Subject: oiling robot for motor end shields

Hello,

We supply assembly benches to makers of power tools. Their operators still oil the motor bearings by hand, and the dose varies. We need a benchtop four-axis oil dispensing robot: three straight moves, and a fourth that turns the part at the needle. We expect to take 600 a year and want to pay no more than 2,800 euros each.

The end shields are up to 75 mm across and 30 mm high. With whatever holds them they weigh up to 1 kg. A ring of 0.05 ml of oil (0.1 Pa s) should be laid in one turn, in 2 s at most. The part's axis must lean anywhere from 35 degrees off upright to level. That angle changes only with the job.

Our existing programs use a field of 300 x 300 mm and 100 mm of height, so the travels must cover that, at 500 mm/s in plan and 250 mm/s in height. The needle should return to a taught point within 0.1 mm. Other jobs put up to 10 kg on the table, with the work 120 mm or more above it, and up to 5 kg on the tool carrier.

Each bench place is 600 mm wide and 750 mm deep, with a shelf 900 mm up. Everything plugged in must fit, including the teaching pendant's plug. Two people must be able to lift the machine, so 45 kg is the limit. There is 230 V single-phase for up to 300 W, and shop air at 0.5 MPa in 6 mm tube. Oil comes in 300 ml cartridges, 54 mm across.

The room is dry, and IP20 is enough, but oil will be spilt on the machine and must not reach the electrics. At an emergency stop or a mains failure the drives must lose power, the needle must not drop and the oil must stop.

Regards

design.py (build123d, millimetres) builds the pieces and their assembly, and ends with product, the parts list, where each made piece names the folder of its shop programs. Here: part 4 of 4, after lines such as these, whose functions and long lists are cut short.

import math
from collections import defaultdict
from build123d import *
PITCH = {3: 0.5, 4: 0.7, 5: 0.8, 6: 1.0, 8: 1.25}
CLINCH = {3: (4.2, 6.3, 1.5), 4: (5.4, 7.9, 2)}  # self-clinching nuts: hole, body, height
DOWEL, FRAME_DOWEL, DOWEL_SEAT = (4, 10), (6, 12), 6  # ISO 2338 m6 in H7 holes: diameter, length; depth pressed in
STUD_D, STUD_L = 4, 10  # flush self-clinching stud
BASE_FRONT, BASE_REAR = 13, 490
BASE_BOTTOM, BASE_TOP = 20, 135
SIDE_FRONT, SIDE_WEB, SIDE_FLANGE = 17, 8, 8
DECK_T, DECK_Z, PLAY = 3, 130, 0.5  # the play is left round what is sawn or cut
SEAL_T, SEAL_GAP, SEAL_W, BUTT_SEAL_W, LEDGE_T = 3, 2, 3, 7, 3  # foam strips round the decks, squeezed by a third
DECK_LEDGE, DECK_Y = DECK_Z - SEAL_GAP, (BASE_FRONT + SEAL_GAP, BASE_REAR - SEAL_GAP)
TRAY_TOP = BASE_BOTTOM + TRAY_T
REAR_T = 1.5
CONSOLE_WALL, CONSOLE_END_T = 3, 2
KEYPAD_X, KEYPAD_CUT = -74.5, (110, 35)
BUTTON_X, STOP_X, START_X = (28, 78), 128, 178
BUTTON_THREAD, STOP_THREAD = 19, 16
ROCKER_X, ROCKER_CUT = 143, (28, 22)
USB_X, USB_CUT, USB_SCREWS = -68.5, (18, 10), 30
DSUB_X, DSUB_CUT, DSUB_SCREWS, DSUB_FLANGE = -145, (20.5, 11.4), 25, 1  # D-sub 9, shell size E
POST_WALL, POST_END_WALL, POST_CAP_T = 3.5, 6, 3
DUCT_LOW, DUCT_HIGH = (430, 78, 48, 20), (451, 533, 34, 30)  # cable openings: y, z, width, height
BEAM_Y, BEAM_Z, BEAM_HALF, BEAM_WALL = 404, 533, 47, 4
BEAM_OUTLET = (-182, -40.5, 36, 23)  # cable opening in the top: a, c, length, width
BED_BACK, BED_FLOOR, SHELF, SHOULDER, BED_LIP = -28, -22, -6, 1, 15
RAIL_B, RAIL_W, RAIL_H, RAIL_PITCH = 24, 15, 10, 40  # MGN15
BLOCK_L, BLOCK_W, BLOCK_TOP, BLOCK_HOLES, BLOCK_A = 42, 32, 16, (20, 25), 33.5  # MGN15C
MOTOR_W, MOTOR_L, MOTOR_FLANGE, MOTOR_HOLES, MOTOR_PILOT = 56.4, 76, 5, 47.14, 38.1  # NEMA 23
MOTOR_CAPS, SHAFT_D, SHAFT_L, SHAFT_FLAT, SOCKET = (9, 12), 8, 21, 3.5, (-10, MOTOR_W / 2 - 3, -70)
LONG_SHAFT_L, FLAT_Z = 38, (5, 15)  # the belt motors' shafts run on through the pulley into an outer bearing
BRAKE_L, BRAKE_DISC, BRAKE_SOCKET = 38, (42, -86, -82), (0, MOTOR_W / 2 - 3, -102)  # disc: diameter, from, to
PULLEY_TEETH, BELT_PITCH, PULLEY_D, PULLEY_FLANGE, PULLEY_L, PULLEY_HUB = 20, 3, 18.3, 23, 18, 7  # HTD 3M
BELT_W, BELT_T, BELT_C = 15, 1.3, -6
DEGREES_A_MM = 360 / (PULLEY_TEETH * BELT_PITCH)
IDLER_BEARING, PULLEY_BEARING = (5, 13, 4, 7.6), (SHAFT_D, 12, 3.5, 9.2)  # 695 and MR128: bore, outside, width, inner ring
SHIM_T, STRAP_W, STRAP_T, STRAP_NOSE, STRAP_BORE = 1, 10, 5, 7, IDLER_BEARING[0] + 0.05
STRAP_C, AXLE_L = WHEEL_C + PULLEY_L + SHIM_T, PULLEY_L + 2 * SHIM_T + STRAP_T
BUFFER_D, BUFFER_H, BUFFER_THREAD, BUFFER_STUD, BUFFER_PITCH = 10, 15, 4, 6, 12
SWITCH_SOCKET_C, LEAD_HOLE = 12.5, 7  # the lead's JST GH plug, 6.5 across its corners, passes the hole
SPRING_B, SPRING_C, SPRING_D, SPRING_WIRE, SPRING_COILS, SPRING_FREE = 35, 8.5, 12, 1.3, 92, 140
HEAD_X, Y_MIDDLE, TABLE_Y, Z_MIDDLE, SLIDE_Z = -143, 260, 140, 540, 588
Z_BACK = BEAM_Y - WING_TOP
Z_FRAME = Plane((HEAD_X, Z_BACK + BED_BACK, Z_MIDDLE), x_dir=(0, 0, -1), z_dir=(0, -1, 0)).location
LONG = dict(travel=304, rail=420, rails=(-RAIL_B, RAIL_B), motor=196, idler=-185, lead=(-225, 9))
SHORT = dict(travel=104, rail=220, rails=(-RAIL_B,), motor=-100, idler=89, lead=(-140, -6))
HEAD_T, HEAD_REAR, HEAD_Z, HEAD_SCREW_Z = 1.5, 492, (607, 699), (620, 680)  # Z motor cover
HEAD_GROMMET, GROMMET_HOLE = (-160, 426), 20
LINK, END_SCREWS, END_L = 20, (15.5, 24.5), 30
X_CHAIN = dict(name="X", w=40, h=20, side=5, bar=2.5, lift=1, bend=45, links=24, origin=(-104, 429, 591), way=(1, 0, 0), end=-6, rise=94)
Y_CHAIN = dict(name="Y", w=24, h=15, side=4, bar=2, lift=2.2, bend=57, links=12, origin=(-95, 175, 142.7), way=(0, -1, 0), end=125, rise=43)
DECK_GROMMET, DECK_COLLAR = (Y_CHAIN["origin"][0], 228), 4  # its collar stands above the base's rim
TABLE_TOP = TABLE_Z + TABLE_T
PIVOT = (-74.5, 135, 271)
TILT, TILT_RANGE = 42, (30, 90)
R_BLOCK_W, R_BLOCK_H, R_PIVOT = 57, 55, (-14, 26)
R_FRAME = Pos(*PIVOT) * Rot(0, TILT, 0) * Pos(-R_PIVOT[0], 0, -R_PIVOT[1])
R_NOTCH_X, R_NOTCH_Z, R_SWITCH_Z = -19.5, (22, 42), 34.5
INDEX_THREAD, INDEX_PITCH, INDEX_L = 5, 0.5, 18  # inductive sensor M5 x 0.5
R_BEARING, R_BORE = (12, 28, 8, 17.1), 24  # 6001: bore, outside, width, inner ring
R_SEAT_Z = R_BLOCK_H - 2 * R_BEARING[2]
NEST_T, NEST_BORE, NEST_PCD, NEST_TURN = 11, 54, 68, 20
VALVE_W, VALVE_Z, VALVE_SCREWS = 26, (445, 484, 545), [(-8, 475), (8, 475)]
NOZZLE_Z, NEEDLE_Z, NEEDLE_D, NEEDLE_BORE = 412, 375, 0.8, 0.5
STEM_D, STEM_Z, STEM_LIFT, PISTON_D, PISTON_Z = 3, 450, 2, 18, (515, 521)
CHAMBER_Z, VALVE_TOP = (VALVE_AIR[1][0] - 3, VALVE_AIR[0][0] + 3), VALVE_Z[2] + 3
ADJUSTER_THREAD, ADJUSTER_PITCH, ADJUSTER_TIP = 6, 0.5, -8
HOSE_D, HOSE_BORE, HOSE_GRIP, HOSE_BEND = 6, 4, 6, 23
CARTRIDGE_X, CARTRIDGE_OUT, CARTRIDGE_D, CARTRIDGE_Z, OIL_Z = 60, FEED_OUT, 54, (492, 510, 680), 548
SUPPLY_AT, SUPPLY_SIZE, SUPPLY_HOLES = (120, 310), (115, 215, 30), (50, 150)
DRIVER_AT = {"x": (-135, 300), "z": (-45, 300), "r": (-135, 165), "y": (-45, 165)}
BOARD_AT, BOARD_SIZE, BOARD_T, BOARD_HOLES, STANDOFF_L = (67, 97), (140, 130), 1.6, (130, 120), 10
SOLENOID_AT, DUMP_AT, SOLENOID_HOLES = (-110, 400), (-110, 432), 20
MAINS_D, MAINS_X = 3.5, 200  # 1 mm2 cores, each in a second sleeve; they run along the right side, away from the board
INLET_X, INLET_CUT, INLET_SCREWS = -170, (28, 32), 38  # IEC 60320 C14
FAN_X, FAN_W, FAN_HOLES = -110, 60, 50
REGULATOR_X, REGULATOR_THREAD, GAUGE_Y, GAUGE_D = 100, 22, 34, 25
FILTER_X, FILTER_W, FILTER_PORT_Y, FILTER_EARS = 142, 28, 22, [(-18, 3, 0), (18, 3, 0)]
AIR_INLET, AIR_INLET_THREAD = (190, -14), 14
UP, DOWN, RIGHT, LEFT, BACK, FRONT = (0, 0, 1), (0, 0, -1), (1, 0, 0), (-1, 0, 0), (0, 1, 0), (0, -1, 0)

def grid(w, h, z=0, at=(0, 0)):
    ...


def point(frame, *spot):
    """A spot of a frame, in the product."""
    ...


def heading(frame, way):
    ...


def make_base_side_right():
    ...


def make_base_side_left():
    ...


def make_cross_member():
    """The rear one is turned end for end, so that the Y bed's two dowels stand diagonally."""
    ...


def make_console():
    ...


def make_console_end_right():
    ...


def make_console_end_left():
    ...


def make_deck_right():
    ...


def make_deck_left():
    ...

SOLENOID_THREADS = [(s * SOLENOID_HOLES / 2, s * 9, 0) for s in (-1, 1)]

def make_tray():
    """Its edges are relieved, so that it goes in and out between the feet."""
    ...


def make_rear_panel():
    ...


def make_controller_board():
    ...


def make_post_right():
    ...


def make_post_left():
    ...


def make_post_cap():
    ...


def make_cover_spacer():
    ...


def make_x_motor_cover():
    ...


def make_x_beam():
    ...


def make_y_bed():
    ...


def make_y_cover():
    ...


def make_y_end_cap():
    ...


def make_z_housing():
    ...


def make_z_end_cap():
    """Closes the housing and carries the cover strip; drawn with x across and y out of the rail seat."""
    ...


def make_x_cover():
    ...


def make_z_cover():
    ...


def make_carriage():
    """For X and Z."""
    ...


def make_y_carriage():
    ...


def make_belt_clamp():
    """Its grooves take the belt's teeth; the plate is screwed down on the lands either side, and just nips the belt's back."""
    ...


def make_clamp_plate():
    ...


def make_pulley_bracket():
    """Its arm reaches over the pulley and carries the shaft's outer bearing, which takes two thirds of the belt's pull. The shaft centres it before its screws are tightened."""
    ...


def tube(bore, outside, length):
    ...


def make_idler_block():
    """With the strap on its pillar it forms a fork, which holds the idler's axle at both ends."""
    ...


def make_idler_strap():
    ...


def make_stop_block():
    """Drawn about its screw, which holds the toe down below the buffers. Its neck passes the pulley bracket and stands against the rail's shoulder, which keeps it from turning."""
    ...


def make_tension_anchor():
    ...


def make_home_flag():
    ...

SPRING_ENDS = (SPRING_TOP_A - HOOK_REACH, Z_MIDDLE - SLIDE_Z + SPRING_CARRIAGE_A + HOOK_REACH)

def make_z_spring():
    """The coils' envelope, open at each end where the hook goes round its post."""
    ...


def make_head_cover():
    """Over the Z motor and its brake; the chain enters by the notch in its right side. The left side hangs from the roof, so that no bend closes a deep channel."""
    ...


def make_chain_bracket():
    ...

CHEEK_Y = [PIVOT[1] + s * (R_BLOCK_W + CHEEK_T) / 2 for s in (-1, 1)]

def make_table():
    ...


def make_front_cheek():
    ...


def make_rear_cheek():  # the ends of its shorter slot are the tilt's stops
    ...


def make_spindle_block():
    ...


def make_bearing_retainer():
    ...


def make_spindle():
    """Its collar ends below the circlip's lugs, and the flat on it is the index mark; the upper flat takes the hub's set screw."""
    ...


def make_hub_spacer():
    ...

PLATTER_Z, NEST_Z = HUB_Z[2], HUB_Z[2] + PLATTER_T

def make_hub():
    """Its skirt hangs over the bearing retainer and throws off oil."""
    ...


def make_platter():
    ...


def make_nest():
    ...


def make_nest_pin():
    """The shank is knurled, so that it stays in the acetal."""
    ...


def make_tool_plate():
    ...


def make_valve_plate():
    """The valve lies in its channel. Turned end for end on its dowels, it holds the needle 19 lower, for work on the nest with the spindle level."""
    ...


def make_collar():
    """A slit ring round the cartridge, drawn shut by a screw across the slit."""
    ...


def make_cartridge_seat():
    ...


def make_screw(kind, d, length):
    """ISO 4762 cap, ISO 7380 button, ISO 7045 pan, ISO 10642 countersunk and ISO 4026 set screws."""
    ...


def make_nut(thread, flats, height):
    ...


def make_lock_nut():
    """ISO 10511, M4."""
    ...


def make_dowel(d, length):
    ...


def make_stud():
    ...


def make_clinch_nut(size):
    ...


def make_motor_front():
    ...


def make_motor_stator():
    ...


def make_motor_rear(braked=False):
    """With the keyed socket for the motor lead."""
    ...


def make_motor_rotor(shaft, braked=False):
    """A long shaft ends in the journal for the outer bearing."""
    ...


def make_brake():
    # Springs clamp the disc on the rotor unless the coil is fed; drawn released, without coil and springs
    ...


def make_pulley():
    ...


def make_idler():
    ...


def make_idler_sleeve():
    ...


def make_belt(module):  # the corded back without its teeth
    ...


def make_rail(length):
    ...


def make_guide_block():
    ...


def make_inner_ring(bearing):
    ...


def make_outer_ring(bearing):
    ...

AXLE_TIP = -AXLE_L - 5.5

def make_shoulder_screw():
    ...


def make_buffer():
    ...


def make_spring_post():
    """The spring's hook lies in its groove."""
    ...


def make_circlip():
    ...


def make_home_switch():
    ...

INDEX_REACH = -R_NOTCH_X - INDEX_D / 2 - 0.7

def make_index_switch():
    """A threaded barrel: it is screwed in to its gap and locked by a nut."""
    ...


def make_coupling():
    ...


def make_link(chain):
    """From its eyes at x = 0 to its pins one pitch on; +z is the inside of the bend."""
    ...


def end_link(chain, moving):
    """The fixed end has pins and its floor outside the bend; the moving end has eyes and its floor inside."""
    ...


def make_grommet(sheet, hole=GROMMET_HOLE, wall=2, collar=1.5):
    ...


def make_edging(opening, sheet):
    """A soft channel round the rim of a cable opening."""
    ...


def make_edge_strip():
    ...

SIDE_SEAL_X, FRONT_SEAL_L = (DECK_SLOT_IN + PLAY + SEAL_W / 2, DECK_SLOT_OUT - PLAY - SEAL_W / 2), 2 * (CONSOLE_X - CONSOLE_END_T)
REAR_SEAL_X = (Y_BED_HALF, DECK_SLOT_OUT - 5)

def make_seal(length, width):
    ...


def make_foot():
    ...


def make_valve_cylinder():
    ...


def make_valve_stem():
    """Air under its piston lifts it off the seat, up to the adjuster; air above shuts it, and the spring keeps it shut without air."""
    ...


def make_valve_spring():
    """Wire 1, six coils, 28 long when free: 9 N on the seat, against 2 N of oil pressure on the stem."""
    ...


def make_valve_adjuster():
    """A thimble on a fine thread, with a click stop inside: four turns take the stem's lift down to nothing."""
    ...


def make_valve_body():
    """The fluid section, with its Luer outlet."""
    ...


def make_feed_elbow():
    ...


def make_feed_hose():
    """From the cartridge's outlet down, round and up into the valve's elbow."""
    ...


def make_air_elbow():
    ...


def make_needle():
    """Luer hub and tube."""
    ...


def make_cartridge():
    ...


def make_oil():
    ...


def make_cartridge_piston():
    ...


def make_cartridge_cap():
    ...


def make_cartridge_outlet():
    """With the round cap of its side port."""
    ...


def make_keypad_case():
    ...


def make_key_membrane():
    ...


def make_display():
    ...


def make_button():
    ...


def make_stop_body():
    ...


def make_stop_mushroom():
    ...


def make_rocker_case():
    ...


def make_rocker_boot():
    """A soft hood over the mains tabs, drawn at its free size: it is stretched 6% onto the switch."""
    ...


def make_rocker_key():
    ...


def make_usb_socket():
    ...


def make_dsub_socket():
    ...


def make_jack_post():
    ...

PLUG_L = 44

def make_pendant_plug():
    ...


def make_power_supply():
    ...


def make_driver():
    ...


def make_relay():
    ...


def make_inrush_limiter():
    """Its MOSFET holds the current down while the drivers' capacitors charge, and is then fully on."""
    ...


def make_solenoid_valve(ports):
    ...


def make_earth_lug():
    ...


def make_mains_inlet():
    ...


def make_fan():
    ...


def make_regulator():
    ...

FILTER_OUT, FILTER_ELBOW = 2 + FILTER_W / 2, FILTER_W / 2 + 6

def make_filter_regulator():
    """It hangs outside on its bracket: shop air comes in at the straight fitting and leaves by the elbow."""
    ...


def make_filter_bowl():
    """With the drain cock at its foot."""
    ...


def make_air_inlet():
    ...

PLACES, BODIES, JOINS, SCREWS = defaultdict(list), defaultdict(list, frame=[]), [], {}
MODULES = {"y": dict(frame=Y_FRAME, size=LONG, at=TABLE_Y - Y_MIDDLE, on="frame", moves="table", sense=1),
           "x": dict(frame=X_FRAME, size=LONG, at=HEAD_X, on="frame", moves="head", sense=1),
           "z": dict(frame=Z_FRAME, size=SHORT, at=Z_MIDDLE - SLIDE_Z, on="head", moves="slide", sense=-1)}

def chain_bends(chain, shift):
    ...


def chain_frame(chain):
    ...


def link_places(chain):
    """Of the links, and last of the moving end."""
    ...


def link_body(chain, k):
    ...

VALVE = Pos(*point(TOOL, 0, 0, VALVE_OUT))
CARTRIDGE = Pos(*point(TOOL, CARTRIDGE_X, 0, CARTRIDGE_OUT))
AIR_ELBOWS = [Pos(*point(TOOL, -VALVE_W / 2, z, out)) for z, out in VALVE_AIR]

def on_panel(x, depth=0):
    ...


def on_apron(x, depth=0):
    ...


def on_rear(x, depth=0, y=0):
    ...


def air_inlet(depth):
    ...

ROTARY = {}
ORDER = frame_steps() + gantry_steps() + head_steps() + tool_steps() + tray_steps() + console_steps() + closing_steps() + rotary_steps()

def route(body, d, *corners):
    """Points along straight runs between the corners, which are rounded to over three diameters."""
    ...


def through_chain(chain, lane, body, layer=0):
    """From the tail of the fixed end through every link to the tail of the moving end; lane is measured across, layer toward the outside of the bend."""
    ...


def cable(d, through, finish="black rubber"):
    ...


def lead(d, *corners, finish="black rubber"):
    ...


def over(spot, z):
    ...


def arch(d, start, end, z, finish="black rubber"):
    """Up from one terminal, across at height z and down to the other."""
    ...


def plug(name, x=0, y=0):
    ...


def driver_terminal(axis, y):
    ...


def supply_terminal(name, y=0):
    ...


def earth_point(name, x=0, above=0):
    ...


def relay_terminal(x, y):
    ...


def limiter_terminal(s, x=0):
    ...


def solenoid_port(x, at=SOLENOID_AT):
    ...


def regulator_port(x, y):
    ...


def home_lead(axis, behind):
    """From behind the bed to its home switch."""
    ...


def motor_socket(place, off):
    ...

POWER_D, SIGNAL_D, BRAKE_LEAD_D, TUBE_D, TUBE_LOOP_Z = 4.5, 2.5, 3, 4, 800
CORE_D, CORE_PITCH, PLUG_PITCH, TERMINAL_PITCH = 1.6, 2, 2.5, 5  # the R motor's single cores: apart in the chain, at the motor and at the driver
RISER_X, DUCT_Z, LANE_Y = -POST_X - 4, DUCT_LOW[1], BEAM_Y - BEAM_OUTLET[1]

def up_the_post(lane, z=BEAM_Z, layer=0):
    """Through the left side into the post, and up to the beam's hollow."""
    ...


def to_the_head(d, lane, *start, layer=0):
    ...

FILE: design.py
def to_the_table(d, lane, *start):
    x, y, z = Y_CHAIN["origin"]
    hole = (x + lane, DECK_GROMMET[1] + 2, 74)
    return route("frame", d, *start, hole, over(hole, z + 2), (x + lane, y + END_L + 4, z)) + through_chain(Y_CHAIN, lane, "table")


def to_the_rotary(d, lane, start, *corners):
    """A hairpin behind the chain's end gives the slack for the tilt; the corners are in the rotary unit's frame."""
    rising = [["table", [Y_CHAIN["origin"][0] + lane, CHEEK_Y[0] - 5.5, TABLE_TOP + 44], list(UP)]]
    return cable(d, to_the_table(d, lane, *start) + rising + route("tilt", d, *[point(R_FRAME, *corner) for corner in corners]))


def air_tube(lane, start, end, *first):
    """To a fitting on the slide; the loop over the head gives the Z travel."""
    y, z = X_CHAIN["origin"][1] + lane, X_CHAIN["origin"][2] + X_CHAIN["rise"]
    out = route("head", TUBE_D, (HEAD_GROMMET[0] + 16, y, z), (HEAD_GROMMET[0], y, z), (HEAD_GROMMET[0], y, HEAD_Z[1] + 10))
    crown = [["head", [round((HEAD_GROMMET[0] + 2 * end[0]) / 3), Z_BACK - 25, TUBE_LOOP_Z], list(FRONT)]]
    return cable(TUBE_D, to_the_head(TUBE_D, lane, start, *first) + out + crown + route("slide", TUBE_D, over(end, HEAD_Z[1] + 10), end), "clear")


def make_cables():
    chain_z, chain_y = X_CHAIN["origin"][2] + X_CHAIN["rise"], X_CHAIN["origin"][1]
    inlet, rocker = on_rear(INLET_X, 40), on_apron(ROCKER_X, 28)
    fan = point(on_rear(FAN_X, REAR_T + 15), 0, 0, 0)
    brown, blue, green, red = "brown plastic", "blue plastic", "green plastic", "red plastic"
    cables = []
    for x, terminal, finish, lane, y in ((-7, "L", brown, MAINS_X + 5, 26), (7, "N", blue, MAINS_X, 32)):  # live and neutral, through both poles of the rocker
        tab_in, tab_out, pin, end = point(rocker, -x, 5, 0), point(rocker, -x, -5, 0), point(inlet, x, 0, 0), supply_terminal(terminal)
        cables += [lead(MAINS_D, pin, (pin[0], 430, pin[2]), (lane, 390, tab_in[2] + 10), (lane, y - 6, tab_in[2]), (tab_in[0], y - 6, tab_in[2]), tab_in, finish=finish),
                   lead(MAINS_D, tab_out, (tab_out[0], 14, tab_out[2]), (end[0], 36, tab_out[2]), (end[0], 150, tab_out[2]), (end[0], 180, 64), over(end, 64), end, finish=finish)]
    earth, lug, rear = point(inlet, 0, 8, 0), earth_point("mains"), earth_point("rear")
    low, high = Vector(earth_point("under right")), Vector(earth_point("deck right"))  # this lead bows forward, round the fan's screws
    cables += [lead(2.5, earth, (earth[0], 432, earth[2] - 6), (lug[0], 432, 50), over(lug, 36), lug, finish=green),
               arch(2.5, earth_point("tray", 1.5), supply_terminal("E"), 62, green), arch(2.5, earth_point("tray", -1.5), earth_point("side", 1.5), 60, green),
               lead(2.5, earth_point("side", -1.5), over(earth_point("side", -1.5), rear[2]), earth_point("rear", 0, 25), rear, finish=green),
               arch(2.5, earth_point("front"), earth_point("console"), 34, green), arch(2.5, earth_point("tray"), supply_terminal("-3", 4), 57, green),
               lead(2.5, earth_point("under left"), earth_point("deck left"), finish=green), lead(2.5, low, low + (0, -8, 16), high + (0, -8, -16), high, finish=green)]
    cables += [arch(POWER_D, supply_terminal("+3"), limiter_terminal(1), 70, red), arch(POWER_D, limiter_terminal(-1), relay_terminal(10, 8), 70, red),
               arch(1.6, relay_terminal(-15, -9), plug("rail", 0, -1.25), 58, red), arch(3.5, supply_terminal("+1"), plug("supply", 2.5), 66, red),
               arch(3.5, supply_terminal("-3"), plug("supply", -2.5), 66), arch(1.6, supply_terminal("-3", -4), limiter_terminal(1, -5), 60)]
    for s, finish in ((1, red), (-1, "black rubber")):  # plus and return of the fan, the relay's coil and both solenoids
        cables += [lead(1.6, plug("fan", 0, -s), over(plug("fan", 0, -s), 80), (fan[0] + 2 * s, 440, fan[2]), (fan[0] + 2 * s, *fan[1:]), finish=finish),
                   arch(1.6, plug("stop", 2.5 - 1.25 * s), relay_terminal(8 - 4 * s, -8), 64, finish),
                   *[arch(1.6, plug(name, -1.25 * s), (x + 55 + 2 * s, y, TRAY_TOP + 24), z, finish) for name, (x, y), z in (("solenoid", SOLENOID_AT, 64), ("dump", DUMP_AT, 67))]]
    for k, axis in enumerate(DRIVER_AT):
        cables += [arch(3.5, relay_terminal(-10, 9 - 6 * k), driver_terminal(axis, 36), 78, red), arch(3.5, driver_terminal(axis, 42), supply_terminal(f"-{k % 2 + 1}", 4 * (k // 2) - 2), 82),
                   arch(3.5, plug(f"driver {axis}"), driver_terminal(axis, -35), 62, "grey plastic")]
    for s, finish in ((-1.25, "grey plastic"), (1.25, "black rubber")):  # feed and return of each part of the panel; further cores share their sleeves
        for x, name, depth, reach, z in ((KEYPAD_X, "keypad", 22, 72, 62), (BUTTON_X[0], "reset", 30, 60, 62), (BUTTON_X[1], "purge", 30, 60, 62), (START_X, "start", 30, 42, 84)):
            cables += [lead(2, point(on_panel(x, depth), s, 0, 0), point(on_panel(x, reach), s, 0, 0), over(plug(name, s), z), plug(name, s), finish=finish)]
        for row, end, z in ((2.5, plug("stop", s - 2.5), 74), (-2.5, plug("interlock", 0, s), 70)):  # both contacts of the mushroom stop
            cables += [lead(2, point(on_panel(STOP_X, 36), s, row, 0), point(on_panel(STOP_X, 54), s, row, 0), over(end, z), end, finish=red)]
    for x, name, depth, y in ((USB_X, "usb", 30, 14), (DSUB_X, "pendant", 16, 6)):
        tail = point(on_apron(x, depth), 0, 0, 0)
        cables += [lead(3.5, tail, (x, y, tail[2]), over(plug(name), 60), plug(name), finish="grey plastic")]
    tail = point(on_apron(DSUB_X, -PLUG_L), 0, 0, 0)
    cables += [lead(5, tail, (DSUB_X, tail[1] - 18, tail[2]), (DSUB_X, tail[1] - 18, 2.5), (DSUB_X, tail[1] + 25, 2.5))]

    # Motors and switches.
    start = {axis: (driver_terminal(axis, 15), over(driver_terminal(axis, 15), 72)) for axis in MODULES}
    home = {axis: (plug(f"home {axis}"), over(plug(f"home {axis}"), 68)) for axis in DRIVER_AT}
    y_motor, x_motor, z_motor = (MODULES[axis]["motor"] for axis in "yxz")
    x_turn, z_end = motor_socket(x_motor, 19), (HEAD_GROMMET[0] + 18, chain_y + 8.5, chain_z)
    cables += [lead(POWER_D, *start["y"], over(motor_socket(y_motor, 45), 72), motor_socket(y_motor, 24), motor_socket(y_motor, 0)),
               lead(SIGNAL_D, *home["y"], over(home_lead("y", 0)[0], 68), *home_lead("y", 0)[1:]),
               lead(POWER_D, *start["x"], (-165, DUCT_LOW[0] + 9, DUCT_Z), *up_the_post(15, x_turn[2]), (x_turn[0], LANE_Y + 15, x_turn[2]), x_turn, motor_socket(x_motor, 0)),
               lead(SIGNAL_D, *home["x"], (-175, DUCT_LOW[0] + 14, DUCT_Z), *up_the_post(20, home_lead("x", 0)[0][2]), *home_lead("x", LANE_Y + 20 - BEAM_Y + BED_BACK)),
               cable(POWER_D, to_the_head(POWER_D, 8.5, *start["z"], (-150, DUCT_LOW[0] + 2.5, DUCT_Z)) + route("head", POWER_D, z_end, over(motor_socket(z_motor, 0), chain_z), motor_socket(z_motor, 0))),
               cable(SIGNAL_D, to_the_head(SIGNAL_D, 4.5, *home["z"], (-170, DUCT_LOW[0] - 1.5, DUCT_Z))
                     + route("head", SIGNAL_D, (z_end[0] - 2, chain_y + 4.5, chain_z), (-176, chain_y + 4.5, chain_z - 4), (-176, 405, chain_z - 5), *home_lead("z", 14)))]
    brake, layer = point(z_motor, *BRAKE_SOCKET), 4.5
    to_brake = [(z_end[0], z_end[1], chain_z + layer), (z_end[0] - 14, z_end[1], chain_z + layer), (z_end[0] - 14, brake[1] - 14, chain_z + layer), over(brake, chain_z + layer), brake]
    cables += [cable(BRAKE_LEAD_D, to_the_head(BRAKE_LEAD_D, 8.5, plug("brake"), over(plug("brake"), 72), (-100, 385, 72), (-160, DUCT_LOW[0] + 2.5, DUCT_Z + layer), layer=layer)
                     + route("head", BRAKE_LEAD_D, *to_brake))]
    edge, side, tail, front = R_NOTCH_X - 6, R_BLOCK_W / 2 + 2.5, -MOTOR_L - 4, -38
    for k in (-1.5, -0.5, 0.5, 1.5):  # the R motor's four cores lie side by side, without a sheath, for the Y chain's tight bend
        terminal, pin = driver_terminal("r", 15 - k * TERMINAL_PITCH), -SOCKET[0] - k * PLUG_PITCH
        cables += [to_the_rotary(CORE_D, 3 + k * CORE_PITCH, (terminal, over(terminal, 72)), (pin - 24, front, -45), (pin, front, SOCKET[2]), (pin, -SOCKET[1], SOCKET[2]))]
    cables += [to_the_rotary(SIGNAL_D, -3, home["r"], (-16, -35, -48), (-8, -35, tail), (edge, side, tail), (edge, side, R_SWITCH_Z), (edge, INDEX_THREAD / 2, R_SWITCH_Z))]

    # Air: filter regulator outside, inlet, through the second regulator's supply gallery to the solenoid valve and both ports of the dispensing valve;
    #   from the second regulator through the dump valve to the cartridge.
    def bow(d, a, b, y):
        return lead(d, a, (a[0], y, a[2]), (b[0], y, b[2]), b, finish="blue plastic")

    supply, second, dump_in, dump_out = regulator_port(0, 10), regulator_port(-8, 0), solenoid_port(18, DUMP_AT), solenoid_port(-18, DUMP_AT)
    cables += [bow(HOSE_D, point(on_rear(FILTER_X), FILTER_ELBOW, FILTER_PORT_Y, FILTER_OUT + 14), tuple(air_inlet(-12).position), BASE_REAR + 56),
               bow(HOSE_D, tuple(air_inlet(20).position), regulator_port(0, -8), 425),
               lead(TUBE_D, supply, (supply[0], 420, supply[2] - 6), over(solenoid_port(0), 74), solenoid_port(0), finish="blue plastic"),
               lead(TUBE_D, second, over(dump_in, second[2]), dump_in, finish="blue plastic")]
    for lane, x, elbow in zip((-7.5, -3.3), (-18, 18), AIR_ELBOWS):
        cables += [air_tube(lane, solenoid_port(x), point(elbow, -12, 0, 16.5), over(solenoid_port(x), 72), (-175, DUCT_LOW[0] - 6 + lane, DUCT_Z))]
    return cables + [air_tube(0.9, dump_out, point(CARTRIDGE, 0, 0, CARTRIDGE_Z[2] + 15), over(dump_out, DUCT_Z), (-175, DUCT_LOW[0] - 5.1, DUCT_Z))]


# ================================================================ motion
CHAINS = {"x": (X_CHAIN, "head", 1), "y": (Y_CHAIN, "table", -1)}


def travel(axis):
    m = MODULES[axis]
    return sorted(m["sense"] * (s * m["size"]["travel"] / 2 - m["at"]) for s in (-1, 1))


def make_joints():
    joints, couples, stops, loops, drives = [], [], [], [], []
    for axis, m in MODULES.items():
        frame, size, out = m["frame"], m["size"], heading(m["frame"], UP)
        joints += [{"name": axis, "type": "slide", "on": m["on"], "moves": m["moves"], "at": point(frame, m["at"], sum(size["rails"]) / len(size["rails"]), RAIL_H),
                    "axis": heading(frame, (m["sense"], 0, 0)), "range": travel(axis)},
                   {"name": f"{axis} rotor", "type": "hinge", "on": m["on"], "moves": f"{axis} rotor", "at": point(frame, size["motor"], 0, BED_BACK), "axis": out},
                   {"name": f"{axis} idler", "type": "hinge", "on": m["on"], "moves": f"{axis} idler", "at": point(frame, size["idler"], 0, BELT_C), "axis": out}]
        couples += [{"follows": f"{axis} rotor", "drive": axis, "ratio": -m["sense"] * DEGREES_A_MM, "between": m["pulley"] + m["clamp"], "belt": m["belt"][0]},
                    {"follows": f"{axis} idler", "drive": f"{axis} rotor", "between": m["idler"] + m["pulley"], "belt": m["belt"][0]}]
        stops += [{"joint": axis, "at": at, "between": [pair[0], stop]} for at, pair, stop in zip(travel(axis), m["buffers"][::m["sense"]], m["stops"][::m["sense"]])]
        # On 24 V the motor pulls 1.5 N m when slow, 1.05 at 320 rpm and 0.67 at 600 rpm; the pulley's pitch radius is 9.55 mm.
        rated, speed = (110, 320) if axis == "z" else (70, 600)
        drives += [{"joint": axis, "by": [m["unit"][0], m["unit"][-1]], "rated": rated, "peak": 155, "speed": speed, "brake": axis == "z"}]
    lean = [angle - TILT for angle in TILT_RANGE]
    joints += [{"name": "tilt", "type": "hinge", "on": "table", "moves": "tilt", "at": PIVOT, "axis": BACK, "range": lean, "holds_by": [ROTARY["washer"], ROTARY["cheeks"][0]]},
               {"name": "r", "type": "hinge", "on": "tilt", "moves": "platter", "at": point(R_FRAME, 0, 0, R_SEAT_Z + R_BEARING[2]), "axis": heading(R_FRAME, UP)},
               {"name": "valve", "type": "slide", "on": "slide", "moves": "stem", "at": point(VALVE, 0, 0, PISTON_Z[0]), "axis": UP, "range": [0, STEM_LIFT], "holds_by": "load"},
               {"name": "stroke", "type": "screw", "on": "slide", "moves": "adjuster", "at": point(VALVE, 0, 0, VALVE_Z[2]), "axis": UP, "pitch": ADJUSTER_PITCH,
                "range": [-360 * STEM_LIFT / ADJUSTER_PITCH, 0], "holds_by": ["Valve adjuster-1", "Valve cylinder-1"]}]
    stops += [{"joint": "valve", "at": at, "between": ["Valve stem-1", other]} for at, other in ((0, "Valve body-1"), (STEM_LIFT, "Valve adjuster-1"))]
    stops += [{"joint": "tilt", "at": at, "between": [ROTARY["stop"], ROTARY["cheeks"][1]]} for at in lean]
    drives += [{"joint": "r", "by": [ROTARY["unit"][0], ROTARY["unit"][-1]], "rated": 1.2, "peak": 1.5, "speed": 720, "brake": False}]
    for chain, body, _ in CHAINS.values():
        places, bends, axis = link_places(chain), chain_bends(chain, 0), heading(chain_frame(chain), FRONT)
        joints += [{"name": link_body(chain, k), "type": "hinge", "on": link_body(chain, k - 1), "moves": link_body(chain, k), "at": tuple(places[k].position), "axis": axis,
                    "range": [-bends[k] - 1, chain["bend"] - bends[k]], "limp": True} for k in range(chain["links"])]
        loops += [{"between": [link_body(chain, chain["links"] - 1), body], "at": tuple(places[-1].position), "axis": axis}]
    return {"joints": joints, "couples": couples, "stops": stops, "loops": loops, "drives": drives}


def pose(x, y):
    move = {"x": x, "y": y}
    for axis, (chain, _, sense) in CHAINS.items():
        bends = zip(chain_bends(chain, 0), chain_bends(chain, sense * move[axis]))
        move |= {link_body(chain, k): round(now - drawn, 3) for k, (drawn, now) in enumerate(bends)}
    return move


def traverse(start, end, seconds):
    count = math.ceil(max(abs(b - a) for a, b in zip(start, end)) / 2.5)
    clock = [seconds * math.acos(1 - 2 * k / count) / math.pi for k in range(count + 1)]
    return [{"move": pose(*(a + (b - a) * (k + 1) / count for a, b in zip(start, end))), "seconds": round(clock[k + 1] - clock[k], 4), "steady": True} for k in range(count)]


def make_show():
    needle, steps, here = point(VALVE, 0, 0, NEEDLE_Z), [], (0, 0)
    for turn, radius, seconds in ((1, NEST_BORE / 2 - 5, 1.4), (2, -10, 0.5)):
        x, y, z = (a - b for a, b in zip(point(R_FRAME, radius, 0, NEST_Z + NEST_T), needle))
        steps += [*traverse(here, (x, -y), seconds), {"move": {"z": z}, "seconds": 0.5}, {"move": {"valve": STEM_LIFT}, "seconds": 0.05},
                  {"move": {"r": 360 * turn}, "seconds": 1.1}, {"move": {"valve": 0}, "seconds": 0.05}, {"move": {"z": -15 * (turn == 1)}, "seconds": 0.4}]
        here = (x, -y)
    return steps + traverse(here, (0, 0), 1.4)


# ================================================================ the product
PALE, BLACK = "#cfd2d0 paint", "black plastic"
EXTRUDED, PLATE, SHEET, STEEL, STAINLESS = "aluminium 6063-T6", "aluminium 6061-T6", "aluminium 5052-H32", "steel DC01", "stainless steel 303"
ANODISED = "anodised aluminium"
MADE = [(EXTRUDED, ANODISED, ["Base side left", "Base side right", "Console", "Post left", "Post right", "X beam", "X cover", "Y bed", "Y cover", "Z housing", "Z cover"]),
        (PLATE, ANODISED, ["Cross member", "Carriage", "Y carriage", "Belt clamp", "Pulley bracket", "Idler block", "Tension anchor", "Z end cap", "Table", "Front cheek", "Rear cheek",
                           "Spindle block", "Hub spacer", "Platter", "Tool plate", "Valve plate", "Collar", "Cartridge seat", "Cover spacer", "Idler strap", "Stop block"]),
        ("steel C45", "blackened steel", ["Hub"]),
        (SHEET, ANODISED, ["Console end left", "Console end right", "Deck left", "Deck right", "Post cap", "Y end cap"]),
        (STEEL, PALE, ["Tray", "Rear panel", "X motor cover", "Head cover"]),
        (STEEL, "zinc steel", ["Chain bracket", "Home flag", "Clamp plate", "Bearing retainer"]),
        (STAINLESS, "stainless steel", ["Spindle", "Nest pin"]),
        ("acetal (POM)", BLACK, ["Nest"]), ("spring steel", "blackened steel", ["Z spring"]), ("FR4", "green plastic", ["Controller board"])]
STANDARDS = {"Cap": "ISO4762", "Button": "ISO7380", "Pan": "ISO7045", "Countersunk": "ISO10642", "Set": "ISO4026"}


def thread(male, d, start, end, pitch=None):
    return {"male": male, "d": d, "pitch": pitch or PITCH[d], "from": list(start), "to": list(end)}


def tapped(d, spots, length):
    return [thread(False, d, spot, (spot[0], spot[1], spot[2] + length)) for spot in spots]


def axial(male, d, z0, z1, pitch=None):
    return [thread(male, d, (0, 0, z0), (0, 0, z1), pitch)]


def bought(name, material, finish, grams, threads=None):
    return {"bought": name, "material": material, "finish": finish, "grams": grams} | ({"threads": threads} if threads else {})

def make_pieces():
    pieces = {name: {"folder": name.lower().replace(" ", "_"), "material": material, "finish": finish} for material, finish, names in MADE for name in names}
    pieces |= {name: {"bought": f"{STANDARDS[kind]} M{d}x{length}", "finish": "blackened steel" if black else "stainless steel"} for name, (kind, d, length, black) in SCREWS.items()}
    stepper, guide = "stepper motor NEMA 23, 57 x 76, 3 A, 1.8 N m", "linear guide MGN15 with MGN15C blocks"
    motors = {"Motor": f"{stepper}, shaft 8 x {LONG_SHAFT_L}", "R motor": f"{stepper}, shaft 8 x {SHAFT_L}", "Z motor": f"{stepper}, shaft 8 x {LONG_SHAFT_L}, with power-off brake 2 N m, 24 V 4.5 W"}
    for kind, name in motors.items():
        pieces |= {f"{kind} stator": bought(name, "steel", "black paint", 660), f"{kind} rotor": bought(name, "steel", "steel", 300 if "brake" in name else 270),
                   **{f"{kind} {end} cap": bought(name, "aluminium", "aluminium", 60) for end in ("front", "rear")}}
    idler, outboard = "toothed idler pulley HTD 3M, 20 teeth, two flanges, for 15 mm belt, on two ball bearings 695-2RS", "ball bearing MR128-2RS"
    air_filter = "miniature air filter regulator 0.05-0.7 MPa with gauge, bracket, clear bowl and drain cock"
    valve, cartridge = "pneumatic needle dispensing valve, spring-closed, with stroke adjuster and fittings, 0.7 MPa", "300 ml cartridge of bearing oil with piston, air cap and outlet"
    keypad, stop, rocker = "programme keypad with 3-digit LED display, 5 V 0.5 W", "emergency stop switch 16 mm, 2 NC, 250 V 5 A", "lit rocker switch KCD4, two-pole, 250 V 16 A"
    for chain, name, grams in ((X_CHAIN, "drag chain 15 x 30, pitch 20, with end links", 8), (Y_CHAIN, "drag chain 10 x 15, pitch 20, with end links", 4)):
        pieces |= {f"{chain['name']} chain {part}": bought(name, "PA6-GF30", BLACK, grams) for part in ("link", "fixed end", "moving end")}
    return pieces | {
        "Z motor brake": bought(motors["Z motor"], "steel", "black paint", 430),
        "Long rail": bought(guide, "steel", "steel", 445), "Short rail": bought(guide, "steel", "steel", 233),
        "Guide block": bought(guide, "steel", "steel", 59, tapped(3, grid(*BLOCK_HOLES, BLOCK_TOP), -4)),
        "Pulley": bought("timing pulley HTD 3M, 20 teeth, two flanges, for 15 mm belt, bore 8", "aluminium", "aluminium", 14,
                         [thread(False, 4, (8 * x, 8 * y, -PULLEY_HUB / 2), (SHAFT_FLAT * x, SHAFT_FLAT * y, -PULLEY_HUB / 2)) for x, y, _ in (RIGHT, BACK)]),
        "Long belt": bought("timing belt HTD 822-3M-15, steel cord", "TPU", "black rubber", 30), "Short belt": bought("timing belt HTD 438-3M-15, steel cord", "TPU", "black rubber", 16),
        "Idler": bought(idler, "aluminium", "aluminium", 7), "Idler sleeve": bought(idler, "steel", "steel", 1.8),
        "Idler bearing inner ring": bought(idler, "steel", "steel", 0.8), "Idler bearing outer ring": bought(idler, "steel", "steel", 1.6),
        "Pulley bearing inner ring": bought(outboard, "steel", "steel", 0.4), "Pulley bearing outer ring": bought(outboard, "steel", "steel", 0.7),
        **{f"Dowel {d}x{length}": {"bought": f"ISO2338 {d}x{length}"} for d, length in (DOWEL, FRAME_DOWEL)},
        "Spindle bearing inner ring": {"bought": "BEARING 6001"}, "Spindle bearing outer ring": {"bought": "BEARING 6001"},
        "Shim": bought("shim washer 5 x 7.5 x 1", "steel", "steel", 0.2),
        "Idler axle": bought("shoulder screw 5 x 25, M4", "steel", "blackened steel", 6, axial(True, 4, -AXLE_L, AXLE_TIP)),
        "Buffer": bought("polyurethane buffer 10 x 15, 90 Shore A, with M4 stud", "TPU", "black rubber", 2.5, axial(True, BUFFER_THREAD, 0, -BUFFER_STUD)),
        "Spring post": bought("grooved spring anchor post M4", "steel", "zinc steel", 3, axial(True, 4, 0, -6)),
        "Home switch": bought("slotted optical sensor with JST GH socket, 24 V 15 mA, NPN", "PBT-GF30", BLACK, 3),
        "Index switch": bought("inductive proximity sensor M5 x 0.5, 18 long, range 1.5 mm, 24 V 10 mA, NPN", "PBT-GF30", BLACK, 3, axial(True, INDEX_THREAD, INDEX_L - INDEX_REACH, -INDEX_REACH, INDEX_PITCH)),
        "Index nut": {"bought": f"ISO4035 M{INDEX_THREAD}x{INDEX_PITCH}", "finish": "blackened steel"},
        "Circlip": bought("circlip DIN 472 28 x 1.2", "spring steel", "blackened steel", 2) | {"flexible": True},
        "Coupling": bought("disc shaft coupling with clamp hubs 20 x 22, bores 8 and 8", "aluminium", "aluminium", 16),
        "Head grommet": bought("grommet 20 for 1.5 mm sheet", "rubber NBR", "black rubber", 1), "Deck grommet": bought("collar grommet 20 for 3 mm sheet", "rubber NBR", "black rubber", 1),
        "Lead grommet": bought("split grommet 7 for 6 mm plate", "rubber NBR", "black rubber", 0.2), "Toothed lock washer": bought("toothed lock washer DIN 6798 A 4.3", "spring steel", "zinc steel", 0.1),
        **{f"{where} edging": bought("edge protector strip for cable openings", "rubber NBR", "black rubber", 1) for where in ("Base", "Post", "Beam")},
        **{f"Clinch nut M{size}": {"bought": f"CLINCH M{size}"} for size in CLINCH}, "Lock nut": {"bought": "ISO10511 M4"}, "Washer": {"bought": "ISO7089 M5", "finish": "blackened steel"},
        "Edge strip": bought("slot cover strip 5 x 4", "rubber NBR", "black rubber", 11),
        **{f"{where} seal": bought(f"self-adhesive closed-cell NBR foam strip {width} x {SEAL_T}", "foam", "grey rubber", grams)
           for where, width, grams in (("Deck", SEAL_W, 0.8), ("Front", BUTT_SEAL_W, 1.8), ("Rear", BUTT_SEAL_W, 0.6))},
        "Foot": bought("rubber machine foot 40 x 20, M8", "rubber NBR", "black rubber", 55, axial(True, 8, BASE_BOTTOM, BASE_BOTTOM + SIDE_FLANGE)),
        "Valve cylinder": bought(valve, "aluminium", "#e08018 paint", 90, axial(False, ADJUSTER_THREAD, VALVE_TOP, CHAMBER_Z[1], ADJUSTER_PITCH)), "Valve body": bought(valve, "stainless steel", "stainless steel", 190),
        "Valve adjuster": bought(valve, "stainless steel", "stainless steel", 14, axial(True, ADJUSTER_THREAD, STEM_LIFT, ADJUSTER_TIP, ADJUSTER_PITCH)),
        "Valve spring": bought(valve, "stainless spring steel 301", "stainless steel", 1.7), "Feed elbow": bought(valve, "stainless steel", "chrome", 18), "Air elbow": bought(valve, "brass", "chrome", 8),
        "Valve stem": bought(valve, "stainless steel", "stainless steel", 15), "Feed hose": bought("polyurethane hose 6 x 4", "TPU", "black rubber", 2) | {"tube": HOSE_D},
        "Needle": bought("dispensing needle 21 G, Luer hub", "stainless steel", "stainless steel", 2),
        "Cartridge": bought(cartridge, "PP", "clear", 42), "Oil": bought(cartridge, "oil", "#232a38 plastic", 85), "Cartridge piston": bought(cartridge, "HDPE", "#3d4558 plastic", 10),
        "Cartridge cap": bought(cartridge, "aluminium", "aluminium", 55), "Cartridge outlet": bought(cartridge, "brass", "#d8d2a8 paint", 30),
        "Keypad case": bought(keypad, "ABS", "#3a3d48 plastic", 70), "Key membrane": bought(keypad, "PET", "#8391ab plastic", 5), "Keypad display": bought(keypad, "PC", "#e8405a plastic", 0.5),
        "Push button": bought("push button switch 19 mm, 1 NO, 24 V 2 A", "stainless steel", "chrome", 22, axial(True, BUTTON_THREAD, 0, -20, 1)),
        "Start button": bought("push button switch 19 mm, green lit, 1 NO, 24 V 2 A", "stainless steel", "#8fd8b4 paint", 22, axial(True, BUTTON_THREAD, 0, -20, 1)),
        "Button nut": bought("panel nut M19 x 1", "brass", "chrome", 4, axial(False, BUTTON_THREAD, 0, 3, 1)),
        "Stop body": bought(stop, "PA6", "#e6c890 plastic", 20, axial(True, STOP_THREAD, 0, -14, 1)), "Stop mushroom": bought(stop, "PA6", "#d81418 plastic", 6),
        "Stop nut": bought("panel nut M16 x 1", "brass", "chrome", 3, axial(False, STOP_THREAD, 0, 3, 1)),
        "Rocker case": bought(rocker, "PA6 V0", BLACK, 12), "Rocker key": bought(rocker, "PC V0", "#f04818 plastic", 2),
        "Rocker boot": bought("insulating boot for rocker KCD4", "silicone", "black rubber", 4),
        "USB socket": bought("USB A panel socket", "PVC", BLACK, 12, tapped(3, [(s * USB_SCREWS / 2, 0, -CONSOLE_WALL) for s in (-1, 1)], -8)),
        "Pendant socket": bought("D-sub 9 panel socket", "steel", "zinc steel", 8),
        "Jack post": bought("D-sub jack post M3", "brass", "chrome", 1, axial(True, 3, 0, -5)), "Pendant plug": bought("D-sub 9 plug of the pendant's cord", "PVC", BLACK, 25),
        "Power supply": bought("enclosed power supply 100-230 V to 24 V 13.4 A 320 W, with terminal cover", "aluminium", "aluminium", 900, tapped(4, grid(*SUPPLY_HOLES), 5)),
        "Stepper driver": bought("microstepping driver module DM542, 20-50 V, 4.2 A peak", "aluminium", "black paint", 230),
        "Stop relay": bought("power relay, coil 24 V, contacts 30 A", "PBT-GF30 V0", BLACK, 40),
        "Inrush limiter": bought("electronic inrush limiter module 24 V 12 A, limiting at 20 A, 20 milliohm when on, with blade fuse 10 A", "PA6 V0", BLACK, 35),
        "Dump valve": bought("3/2 solenoid air valve 24 V 2.5 W, direct-acting, 0-0.7 MPa, venting when off, with push-in fittings", "aluminium", "aluminium", 120, tapped(4, SOLENOID_THREADS, 8)),
        "Solenoid valve": bought("5/2 solenoid air valve 24 V 2.5 W with push-in fittings", "aluminium", "aluminium", 130, tapped(4, SOLENOID_THREADS, 8)),
        "Standoff": {"bought": f"STANDOFF M3x{STANDOFF_L}"}, "Earth stud": {"bought": f"STUD M{STUD_D}x{STUD_L}"}, "Earth nut": {"bought": "ISO4032 M4"}, "Earth lug": bought("earth ring terminal M4", "copper", "tin", 1),
        "Mains inlet": bought("mains inlet socket IEC C14 with fuse 5 A and filter, 250 V", "PA6 V0", BLACK, 55),
        "Fan": bought("fan 60 x 15, 24 V 2 W", "PBT-GF30", BLACK, 35),
        "Filter regulator": bought(air_filter, "zinc", "dark grey paint", 150), "Filter bowl": bought(air_filter, "PC", "clear", 12),
        "Cartridge regulator": bought("panel air regulator 0.02-0.3 MPa, relieving, with gauge and through supply port", "zinc", "dark grey paint", 170, axial(True, REGULATOR_THREAD, 0, 9, 1)),
        "Regulator nut": bought("panel nut M22 x 1", "brass", "chrome", 6, axial(False, REGULATOR_THREAD, 0, 4, 1)),
        "Air inlet": bought("bulkhead push-in union for 6 mm tube", "brass", "chrome", 22, axial(True, AIR_INLET_THREAD, 0, -12, 1)),
        "Air inlet nut": bought("panel nut M14 x 1", "brass", "chrome", 4, axial(False, AIR_INLET_THREAD, 0, 4, 1)),
    }


def placed(piece, shape):
    return [place * shape for place in PLACES[piece]]


def placed_screws(piece):
    return placed(piece, make_screw(*SCREWS[piece][:3]))


if __name__ == "__main__":
    assembly = Compound(children=[
        *placed("Base side left", make_base_side_left()),  # Base side left
        *placed("Base side right", make_base_side_right()),  # Base side right
        *placed("Cross member", make_cross_member()),  # Cross member
        *placed("Dowel 6x12", make_dowel(*FRAME_DOWEL)),  # Dowel 6x12
        *placed("Dowel 4x10", make_dowel(*DOWEL)),  # Dowel 4x10
        *placed("Edge strip", make_edge_strip()),  # Edge strip
        *placed("Foot", make_foot()),  # Foot
        *placed("Earth lug", make_earth_lug()),  # Earth lug
        *placed("Toothed lock washer", tube(4.3, 8, 0.5)),  # Toothed lock washer
        *placed("Motor stator", make_motor_stator()),  # Motor stator
        *placed("Motor front cap", make_motor_front()),  # Motor front cap
        *placed("Motor rear cap", make_motor_rear()),  # Motor rear cap
        *placed("Motor rotor", make_motor_rotor(LONG_SHAFT_L)),  # Motor rotor
        *placed("Z motor stator", make_motor_stator()),  # Z motor stator
        *placed("Z motor front cap", make_motor_front()),  # Z motor front cap
        *placed("Z motor rear cap", make_motor_rear(braked=True)),  # Z motor rear cap
        *placed("Z motor brake", make_brake()),  # Z motor brake
        *placed("Z motor rotor", make_motor_rotor(LONG_SHAFT_L, braked=True)),  # Z motor rotor
        *placed("R motor stator", make_motor_stator()),  # R motor stator
        *placed("R motor front cap", make_motor_front()),  # R motor front cap
        *placed("R motor rear cap", make_motor_rear()),  # R motor rear cap
        *placed("R motor rotor", make_motor_rotor(SHAFT_L)),  # R motor rotor
        *placed("Pulley", make_pulley()),  # Pulley
        *placed("Pulley bracket", make_pulley_bracket()),  # Pulley bracket
        *placed("Pulley bearing inner ring", make_inner_ring(PULLEY_BEARING)),  # Pulley bearing inner ring
        *placed("Pulley bearing outer ring", make_outer_ring(PULLEY_BEARING)),  # Pulley bearing outer ring
        *placed("Y bed", make_y_bed()),  # Y bed
        *placed("Lead grommet", make_grommet(BED_FLOOR - BED_BACK, LEAD_HOLE, 1)),  # Lead grommet
        *placed("Idler block", make_idler_block()),  # Idler block
        *placed("Tension anchor", make_tension_anchor()),  # Tension anchor
        *placed("Long belt", make_belt(LONG)),  # Long belt
        *placed("Belt clamp", make_belt_clamp()),  # Belt clamp
        *placed("Clamp plate", make_clamp_plate()),  # Clamp plate
        *placed("Idler", make_idler()),  # Idler
        *placed("Idler bearing inner ring", make_inner_ring(IDLER_BEARING)),  # Idler bearing inner ring
        *placed("Idler bearing outer ring", make_outer_ring(IDLER_BEARING)),  # Idler bearing outer ring
        *placed("Idler sleeve", make_idler_sleeve()),  # Idler sleeve
        *placed("Shim", tube(5.05, 7.5, SHIM_T)),  # Shim
        *placed("Idler strap", make_idler_strap()),  # Idler strap
        *placed("Idler axle", make_shoulder_screw()),  # Idler axle
        *placed("Long rail", make_rail(LONG["rail"])),  # Long rail
        *placed("Guide block", make_guide_block()),  # Guide block
        *placed("Stop block", make_stop_block()),  # Stop block
        *placed("Home switch", make_home_switch()),  # Home switch
        *placed("Y carriage", make_y_carriage()),  # Y carriage
        *placed("Buffer", make_buffer()),  # Buffer
        *placed("Home flag", make_home_flag()),  # Home flag
        *placed("Post left", make_post_left()),  # Post left
        *placed("Beam edging", make_edging(BEAM_OUTLET, BEAM_WALL)),  # Beam edging
        *placed("Base edging", make_edging(DUCT_LOW, SIDE_WEB + POST_WALL)),  # Base edging
        *placed("Post edging", make_edging(DUCT_HIGH, POST_WALL)),  # Post edging
        *placed("X beam", make_x_beam()),  # X beam
        *placed("Carriage", make_carriage()),  # Carriage
        *placed("X chain fixed end", end_link(X_CHAIN, False)),  # X chain fixed end
        *placed("Post right", make_post_right()),  # Post right
        *placed("Post cap", make_post_cap()),  # Post cap
        *placed("X motor cover", make_x_motor_cover()),  # X motor cover
        *placed("Cover spacer", make_cover_spacer()),  # Cover spacer
        *placed("X cover", make_x_cover()),  # X cover
        *placed("Z housing", make_z_housing()),  # Z housing
        *placed("Short belt", make_belt(SHORT)),  # Short belt
        *placed("Short rail", make_rail(SHORT["rail"])),  # Short rail
        *placed("Spring post", make_spring_post()),  # Spring post
        *placed("Z end cap", make_z_end_cap()),  # Z end cap
        *placed("Chain bracket", make_chain_bracket()),  # Chain bracket
        *placed("Clinch nut M3", make_clinch_nut(3)),  # Clinch nut M3
        *placed("X chain moving end", end_link(X_CHAIN, True)),  # X chain moving end
        *placed("Z spring", make_z_spring()),  # Z spring
        *placed("Z cover", make_z_cover()),  # Z cover
        *placed("Head cover", make_head_cover()),  # Head cover
        *placed("Head grommet", make_grommet(HEAD_T)),  # Head grommet
        *placed("X chain link", make_link(X_CHAIN)),  # X chain link
        *placed("Tool plate", make_tool_plate()),  # Tool plate
        *placed("Cartridge seat", make_cartridge_seat()),  # Cartridge seat
        *placed("Collar", make_collar()),  # Collar
        *placed("Valve plate", make_valve_plate()),  # Valve plate
        *placed("Valve body", make_valve_body()),  # Valve body
        *placed("Valve cylinder", make_valve_cylinder()),  # Valve cylinder
        *placed("Valve adjuster", make_valve_adjuster()),  # Valve adjuster
        *placed("Feed elbow", make_feed_elbow()),  # Feed elbow
        *placed("Air elbow", make_air_elbow()),  # Air elbow
        *placed("Valve stem", make_valve_stem()),  # Valve stem
        *placed("Valve spring", make_valve_spring()),  # Valve spring
        *placed("Needle", make_needle()),  # Needle
        *placed("Cartridge", make_cartridge()),  # Cartridge
        *placed("Oil", make_oil()),  # Oil
        *placed("Cartridge piston", make_cartridge_piston()),  # Cartridge piston
        *placed("Cartridge cap", make_cartridge_cap()),  # Cartridge cap
        *placed("Cartridge outlet", make_cartridge_outlet()),  # Cartridge outlet
        *placed("Feed hose", make_feed_hose()),  # Feed hose
        *placed("Tray", make_tray()),  # Tray
        *placed("Standoff", tube(3, 4.2, STANDOFF_L)),  # Standoff
        *placed("Earth nut", make_nut(4, 7, 3.2)),  # Earth nut
        *placed("Clinch nut M4", make_clinch_nut(4)),  # Clinch nut M4
        *placed("Power supply", make_power_supply()),  # Power supply
        *placed("Stepper driver", make_driver()),  # Stepper driver
        *placed("Stop relay", make_relay()),  # Stop relay
        *placed("Inrush limiter", make_inrush_limiter()),  # Inrush limiter
        *placed("Solenoid valve", make_solenoid_valve((-18, 0, 18))),  # Solenoid valve
        *placed("Dump valve", make_solenoid_valve((-18, 18))),  # Dump valve
        *placed("Controller board", make_controller_board()),  # Controller board
        *placed("Console", make_console()),  # Console
        *placed("Keypad case", make_keypad_case()),  # Keypad case
        *placed("Key membrane", make_key_membrane()),  # Key membrane
        *placed("Keypad display", make_display()),  # Keypad display
        *placed("Rocker case", make_rocker_case()),  # Rocker case
        *placed("Rocker key", make_rocker_key()),  # Rocker key
        *placed("Rocker boot", make_rocker_boot()),  # Rocker boot
        *placed("Push button", make_button()),  # Push button
        *placed("Start button", make_button()),  # Start button
        *placed("Button nut", make_nut(BUTTON_THREAD, 22, 3)),  # Button nut
        *placed("Stop body", make_stop_body()),  # Stop body
        *placed("Stop mushroom", make_stop_mushroom()),  # Stop mushroom
        *placed("Stop nut", make_nut(STOP_THREAD, 19, 3)),  # Stop nut
        *placed("USB socket", make_usb_socket()),  # USB socket
        *placed("Pendant socket", make_dsub_socket()),  # Pendant socket
        *placed("Jack post", make_jack_post()),  # Jack post
        *placed("Console end left", make_console_end_left()),  # Console end left
        *placed("Console end right", make_console_end_right()),  # Console end right
        *placed("Pendant plug", make_pendant_plug()),  # Pendant plug
        *placed("Deck left", make_deck_left()),  # Deck left
        *placed("Deck grommet", make_grommet(DECK_T, collar=DECK_COLLAR)),  # Deck grommet
        *placed("Y chain fixed end", end_link(Y_CHAIN, False)),  # Y chain fixed end
        *placed("Deck right", make_deck_right()),  # Deck right
        *placed("Earth stud", make_stud()),  # Earth stud
        *placed("Deck seal", make_seal(DECK_Y[1] - DECK_Y[0], SEAL_W)),  # Deck seal
        *placed("Front seal", make_seal(FRONT_SEAL_L, BUTT_SEAL_W)),  # Front seal
        *placed("Rear seal", make_seal(REAR_SEAL_X[1] - REAR_SEAL_X[0], BUTT_SEAL_W)),  # Rear seal
        *placed("Rear panel", make_rear_panel()),  # Rear panel
        *placed("Mains inlet", make_mains_inlet()),  # Mains inlet
        *placed("Fan", make_fan()),  # Fan
        *placed("Lock nut", make_lock_nut()),  # Lock nut
        *placed("Filter regulator", make_filter_regulator()),  # Filter regulator
        *placed("Filter bowl", make_filter_bowl()),  # Filter bowl
        *placed("Cartridge regulator", make_regulator()),  # Cartridge regulator
        *placed("Regulator nut", make_nut(REGULATOR_THREAD, 27, 4)),  # Regulator nut
        *placed("Air inlet", make_air_inlet()),  # Air inlet
        *placed("Air inlet nut", make_nut(AIR_INLET_THREAD, 17, 4)),  # Air inlet nut
        *placed("Y cover", make_y_cover()),  # Y cover
        *placed("Y end cap", make_y_end_cap()),  # Y end cap
        *placed("Front cheek", make_front_cheek()),  # Front cheek
        *placed("Rear cheek", make_rear_cheek()),  # Rear cheek
        *placed("Table", make_table()),  # Table
        *placed("Y chain moving end", end_link(Y_CHAIN, True)),  # Y chain moving end
        *placed("Spindle bearing inner ring", make_inner_ring(R_BEARING)),  # Spindle bearing inner ring
        *placed("Spindle bearing outer ring", make_outer_ring(R_BEARING)),  # Spindle bearing outer ring
        *placed("Spindle", make_spindle()),  # Spindle
        *placed("Coupling", make_coupling()),  # Coupling
        *placed("Spindle block", make_spindle_block()),  # Spindle block
        *placed("Circlip", make_circlip()),  # Circlip
        *placed("Bearing retainer", make_bearing_retainer()),  # Bearing retainer
        *placed("Index switch", make_index_switch()),  # Index switch
        *placed("Index nut", make_nut(INDEX_THREAD, 8, 2.5)),  # Index nut
        *placed("Hub spacer", make_hub_spacer()),  # Hub spacer
        *placed("Hub", make_hub()),  # Hub
        *placed("Platter", make_platter()),  # Platter
        *placed("Washer", tube(5.3, 10, 1)),  # Washer
        *placed("Nest", make_nest()),  # Nest
        *placed("Nest pin", make_nest_pin()),  # Nest pin
        *placed("Y chain link", make_link(Y_CHAIN)),  # Y chain link
        *placed_screws("Button screw M3x6"),  # Button screw M3x6
        *placed_screws("Button screw M3x8"),  # Button screw M3x8
        *placed_screws("Black button screw M3x8"),  # Black button screw M3x8
        *placed_screws("Black button screw M3x16"),  # Black button screw M3x16
        *placed_screws("Button screw M4x6"),  # Button screw M4x6
        *placed_screws("Button screw M4x8"),  # Button screw M4x8
        *placed_screws("Button screw M4x10"),  # Button screw M4x10
        *placed_screws("Button screw M4x25"),  # Button screw M4x25
        *placed_screws("Button screw M5x12"),  # Button screw M5x12
        *placed_screws("Cap screw M3x8"),  # Cap screw M3x8
        *placed_screws("Cap screw M3x10"),  # Cap screw M3x10
        *placed_screws("Black cap screw M3x16"),  # Black cap screw M3x16
        *placed_screws("Cap screw M3x20"),  # Cap screw M3x20
        *placed_screws("Black cap screw M3x30"),  # Black cap screw M3x30
        *placed_screws("Cap screw M4x10"),  # Cap screw M4x10
        *placed_screws("Cap screw M4x12"),  # Cap screw M4x12
        *placed_screws("Black cap screw M4x12"),  # Black cap screw M4x12
        *placed_screws("Cap screw M4x14"),  # Cap screw M4x14
        *placed_screws("Cap screw M4x30"),  # Cap screw M4x30
        *placed_screws("Cap screw M5x12"),  # Cap screw M5x12
        *placed_screws("Cap screw M5x16"),  # Cap screw M5x16
        *placed_screws("Black cap screw M5x16"),  # Black cap screw M5x16
        *placed_screws("Black cap screw M5x20"),  # Black cap screw M5x20
        *placed_screws("Cap screw M6x12"),  # Cap screw M6x12
        *placed_screws("Cap screw M6x16"),  # Cap screw M6x16
        *placed_screws("Countersunk screw M3x8"),  # Countersunk screw M3x8
        *placed_screws("Countersunk screw M6x20"),  # Countersunk screw M6x20
        *placed_screws("Pan screw M3x6"),  # Pan screw M3x6
        *placed_screws("Pan screw M3x8"),  # Pan screw M3x8
        *placed_screws("Black set screw M4x4"),  # Black set screw M4x4
        *placed_screws("Black set screw M4x10"),  # Black set screw M4x10
    ])

    product = {
        "name": "Benchtop four-axis oil dispensing robot",
        "yearly": 600,
        "pieces": make_pieces(),
        "bodies": dict(BODIES),
        "joins": JOINS,
        **make_joints(),
        "springs": [{"copy": "Z spring-1", "from": ["head", point(Z_FRAME, SPRING_ENDS[0], SPRING_B, SPRING_C)], "to": ["slide", point(Z_FRAME, SPRING_ENDS[1], SPRING_B, SPRING_C)]},
                    {"copy": "Valve spring-1", "from": ["slide", point(VALVE, 0, 0, CHAMBER_Z[1])], "to": ["stem", point(VALVE, 0, 0, PISTON_Z[1])]}],
        "tools": [{"on": "Tool plate-1", "at": point(VALVE, 0, 0, NEEDLE_Z), "payload_kg": 5}, {"on": "Table-1", "at": (0, TABLE_Y, TABLE_TOP), "payload_kg": 10},
                  {"on": "Nest-1", "at": point(R_FRAME, 0, 0, NEST_Z + NEST_T), "payload_kg": 1}],
        # Mains 100-230 V, 5 A fuse: inlet, both poles of the rocker, power supply (1 mm2 cores, double insulated). The earth has a stud of its own on the tray;
        #   from four more studs it goes on to the supply and its 0 V, the console, both decks, the right base side and the rear panel.
        # 24 V, 13.4 A from the supply: to the controller board (0.9 A, fused at 1.5 A, with the fan behind that fuse), and through the inrush limiter
        #   (20 A at most, fused at 10 A) to the stop relay's contact (2.5 mm2). The limiter has a 0 V lead of its own from the supply.
        # 24 V switched, 8 A at most, from the relay: a 1.5 mm2 core to each of the four drivers, and one back from each to the supply. The board senses
        #   this rail, and allows no start if it is live while the relay is off.
        # 24 V behind the mushroom stop's first contact, 0.45 A, each load switched by the board: the relay's coil, the Z brake (0.19 A, 2 x 0.25 mm2 beside
        #   the Z motor's lead), the dispensing valve's solenoid and the dump valve. A stop or a loss of mains thus cuts the drives, sets the brake, shuts
        #   the valve and vents the cartridge. The second contact enables the step outputs, so the axes stop even if the relay sticks.
        # 5 V, 1 A and 3.3 V from the board's regulators: step and direction to each driver, keypad, pendant and USB socket.
        # Motors, 3 A a phase, 4 x 0.5 mm2: Y directly; X up the left post; Z up the post and through the X chain; R through the Y chain, as four single high-flex cores.
        # Home and index sensors, 24 V, three cores, beside their motors' leads to the board's inputs; the home leads plug in at both ends.
        # Reset and purge buttons (two cores), the lit start button (three) and the keypad (four) each have a plug on the board.
        # There are no encoders. The Z brake holds 209 N at the belt, three times the slide with its rated 5 kg; the Z spring only relieves the motor.
        "cables": make_cables(),
        "order": ORDER,
        "show": make_show(),
        "carries": [{"on": ["Table-1"], "newtons": 100}, {"on": ["Tool plate-1"], "newtons": 50}],
        "spec": {"grams": 38000, "volts": 230, "watts": 300, "ip": 20,
                 "flows": [{"of": "oil", "bar": 3, "in": point(CARTRIDGE, 0, 0, CARTRIDGE_Z[0] - 2), "out": point(VALVE, 0, 0, NOZZLE_Z - 4), "open": {"valve": STEM_LIFT}, "shut": {"valve": 0}, "bore": 0.4}]},
    }
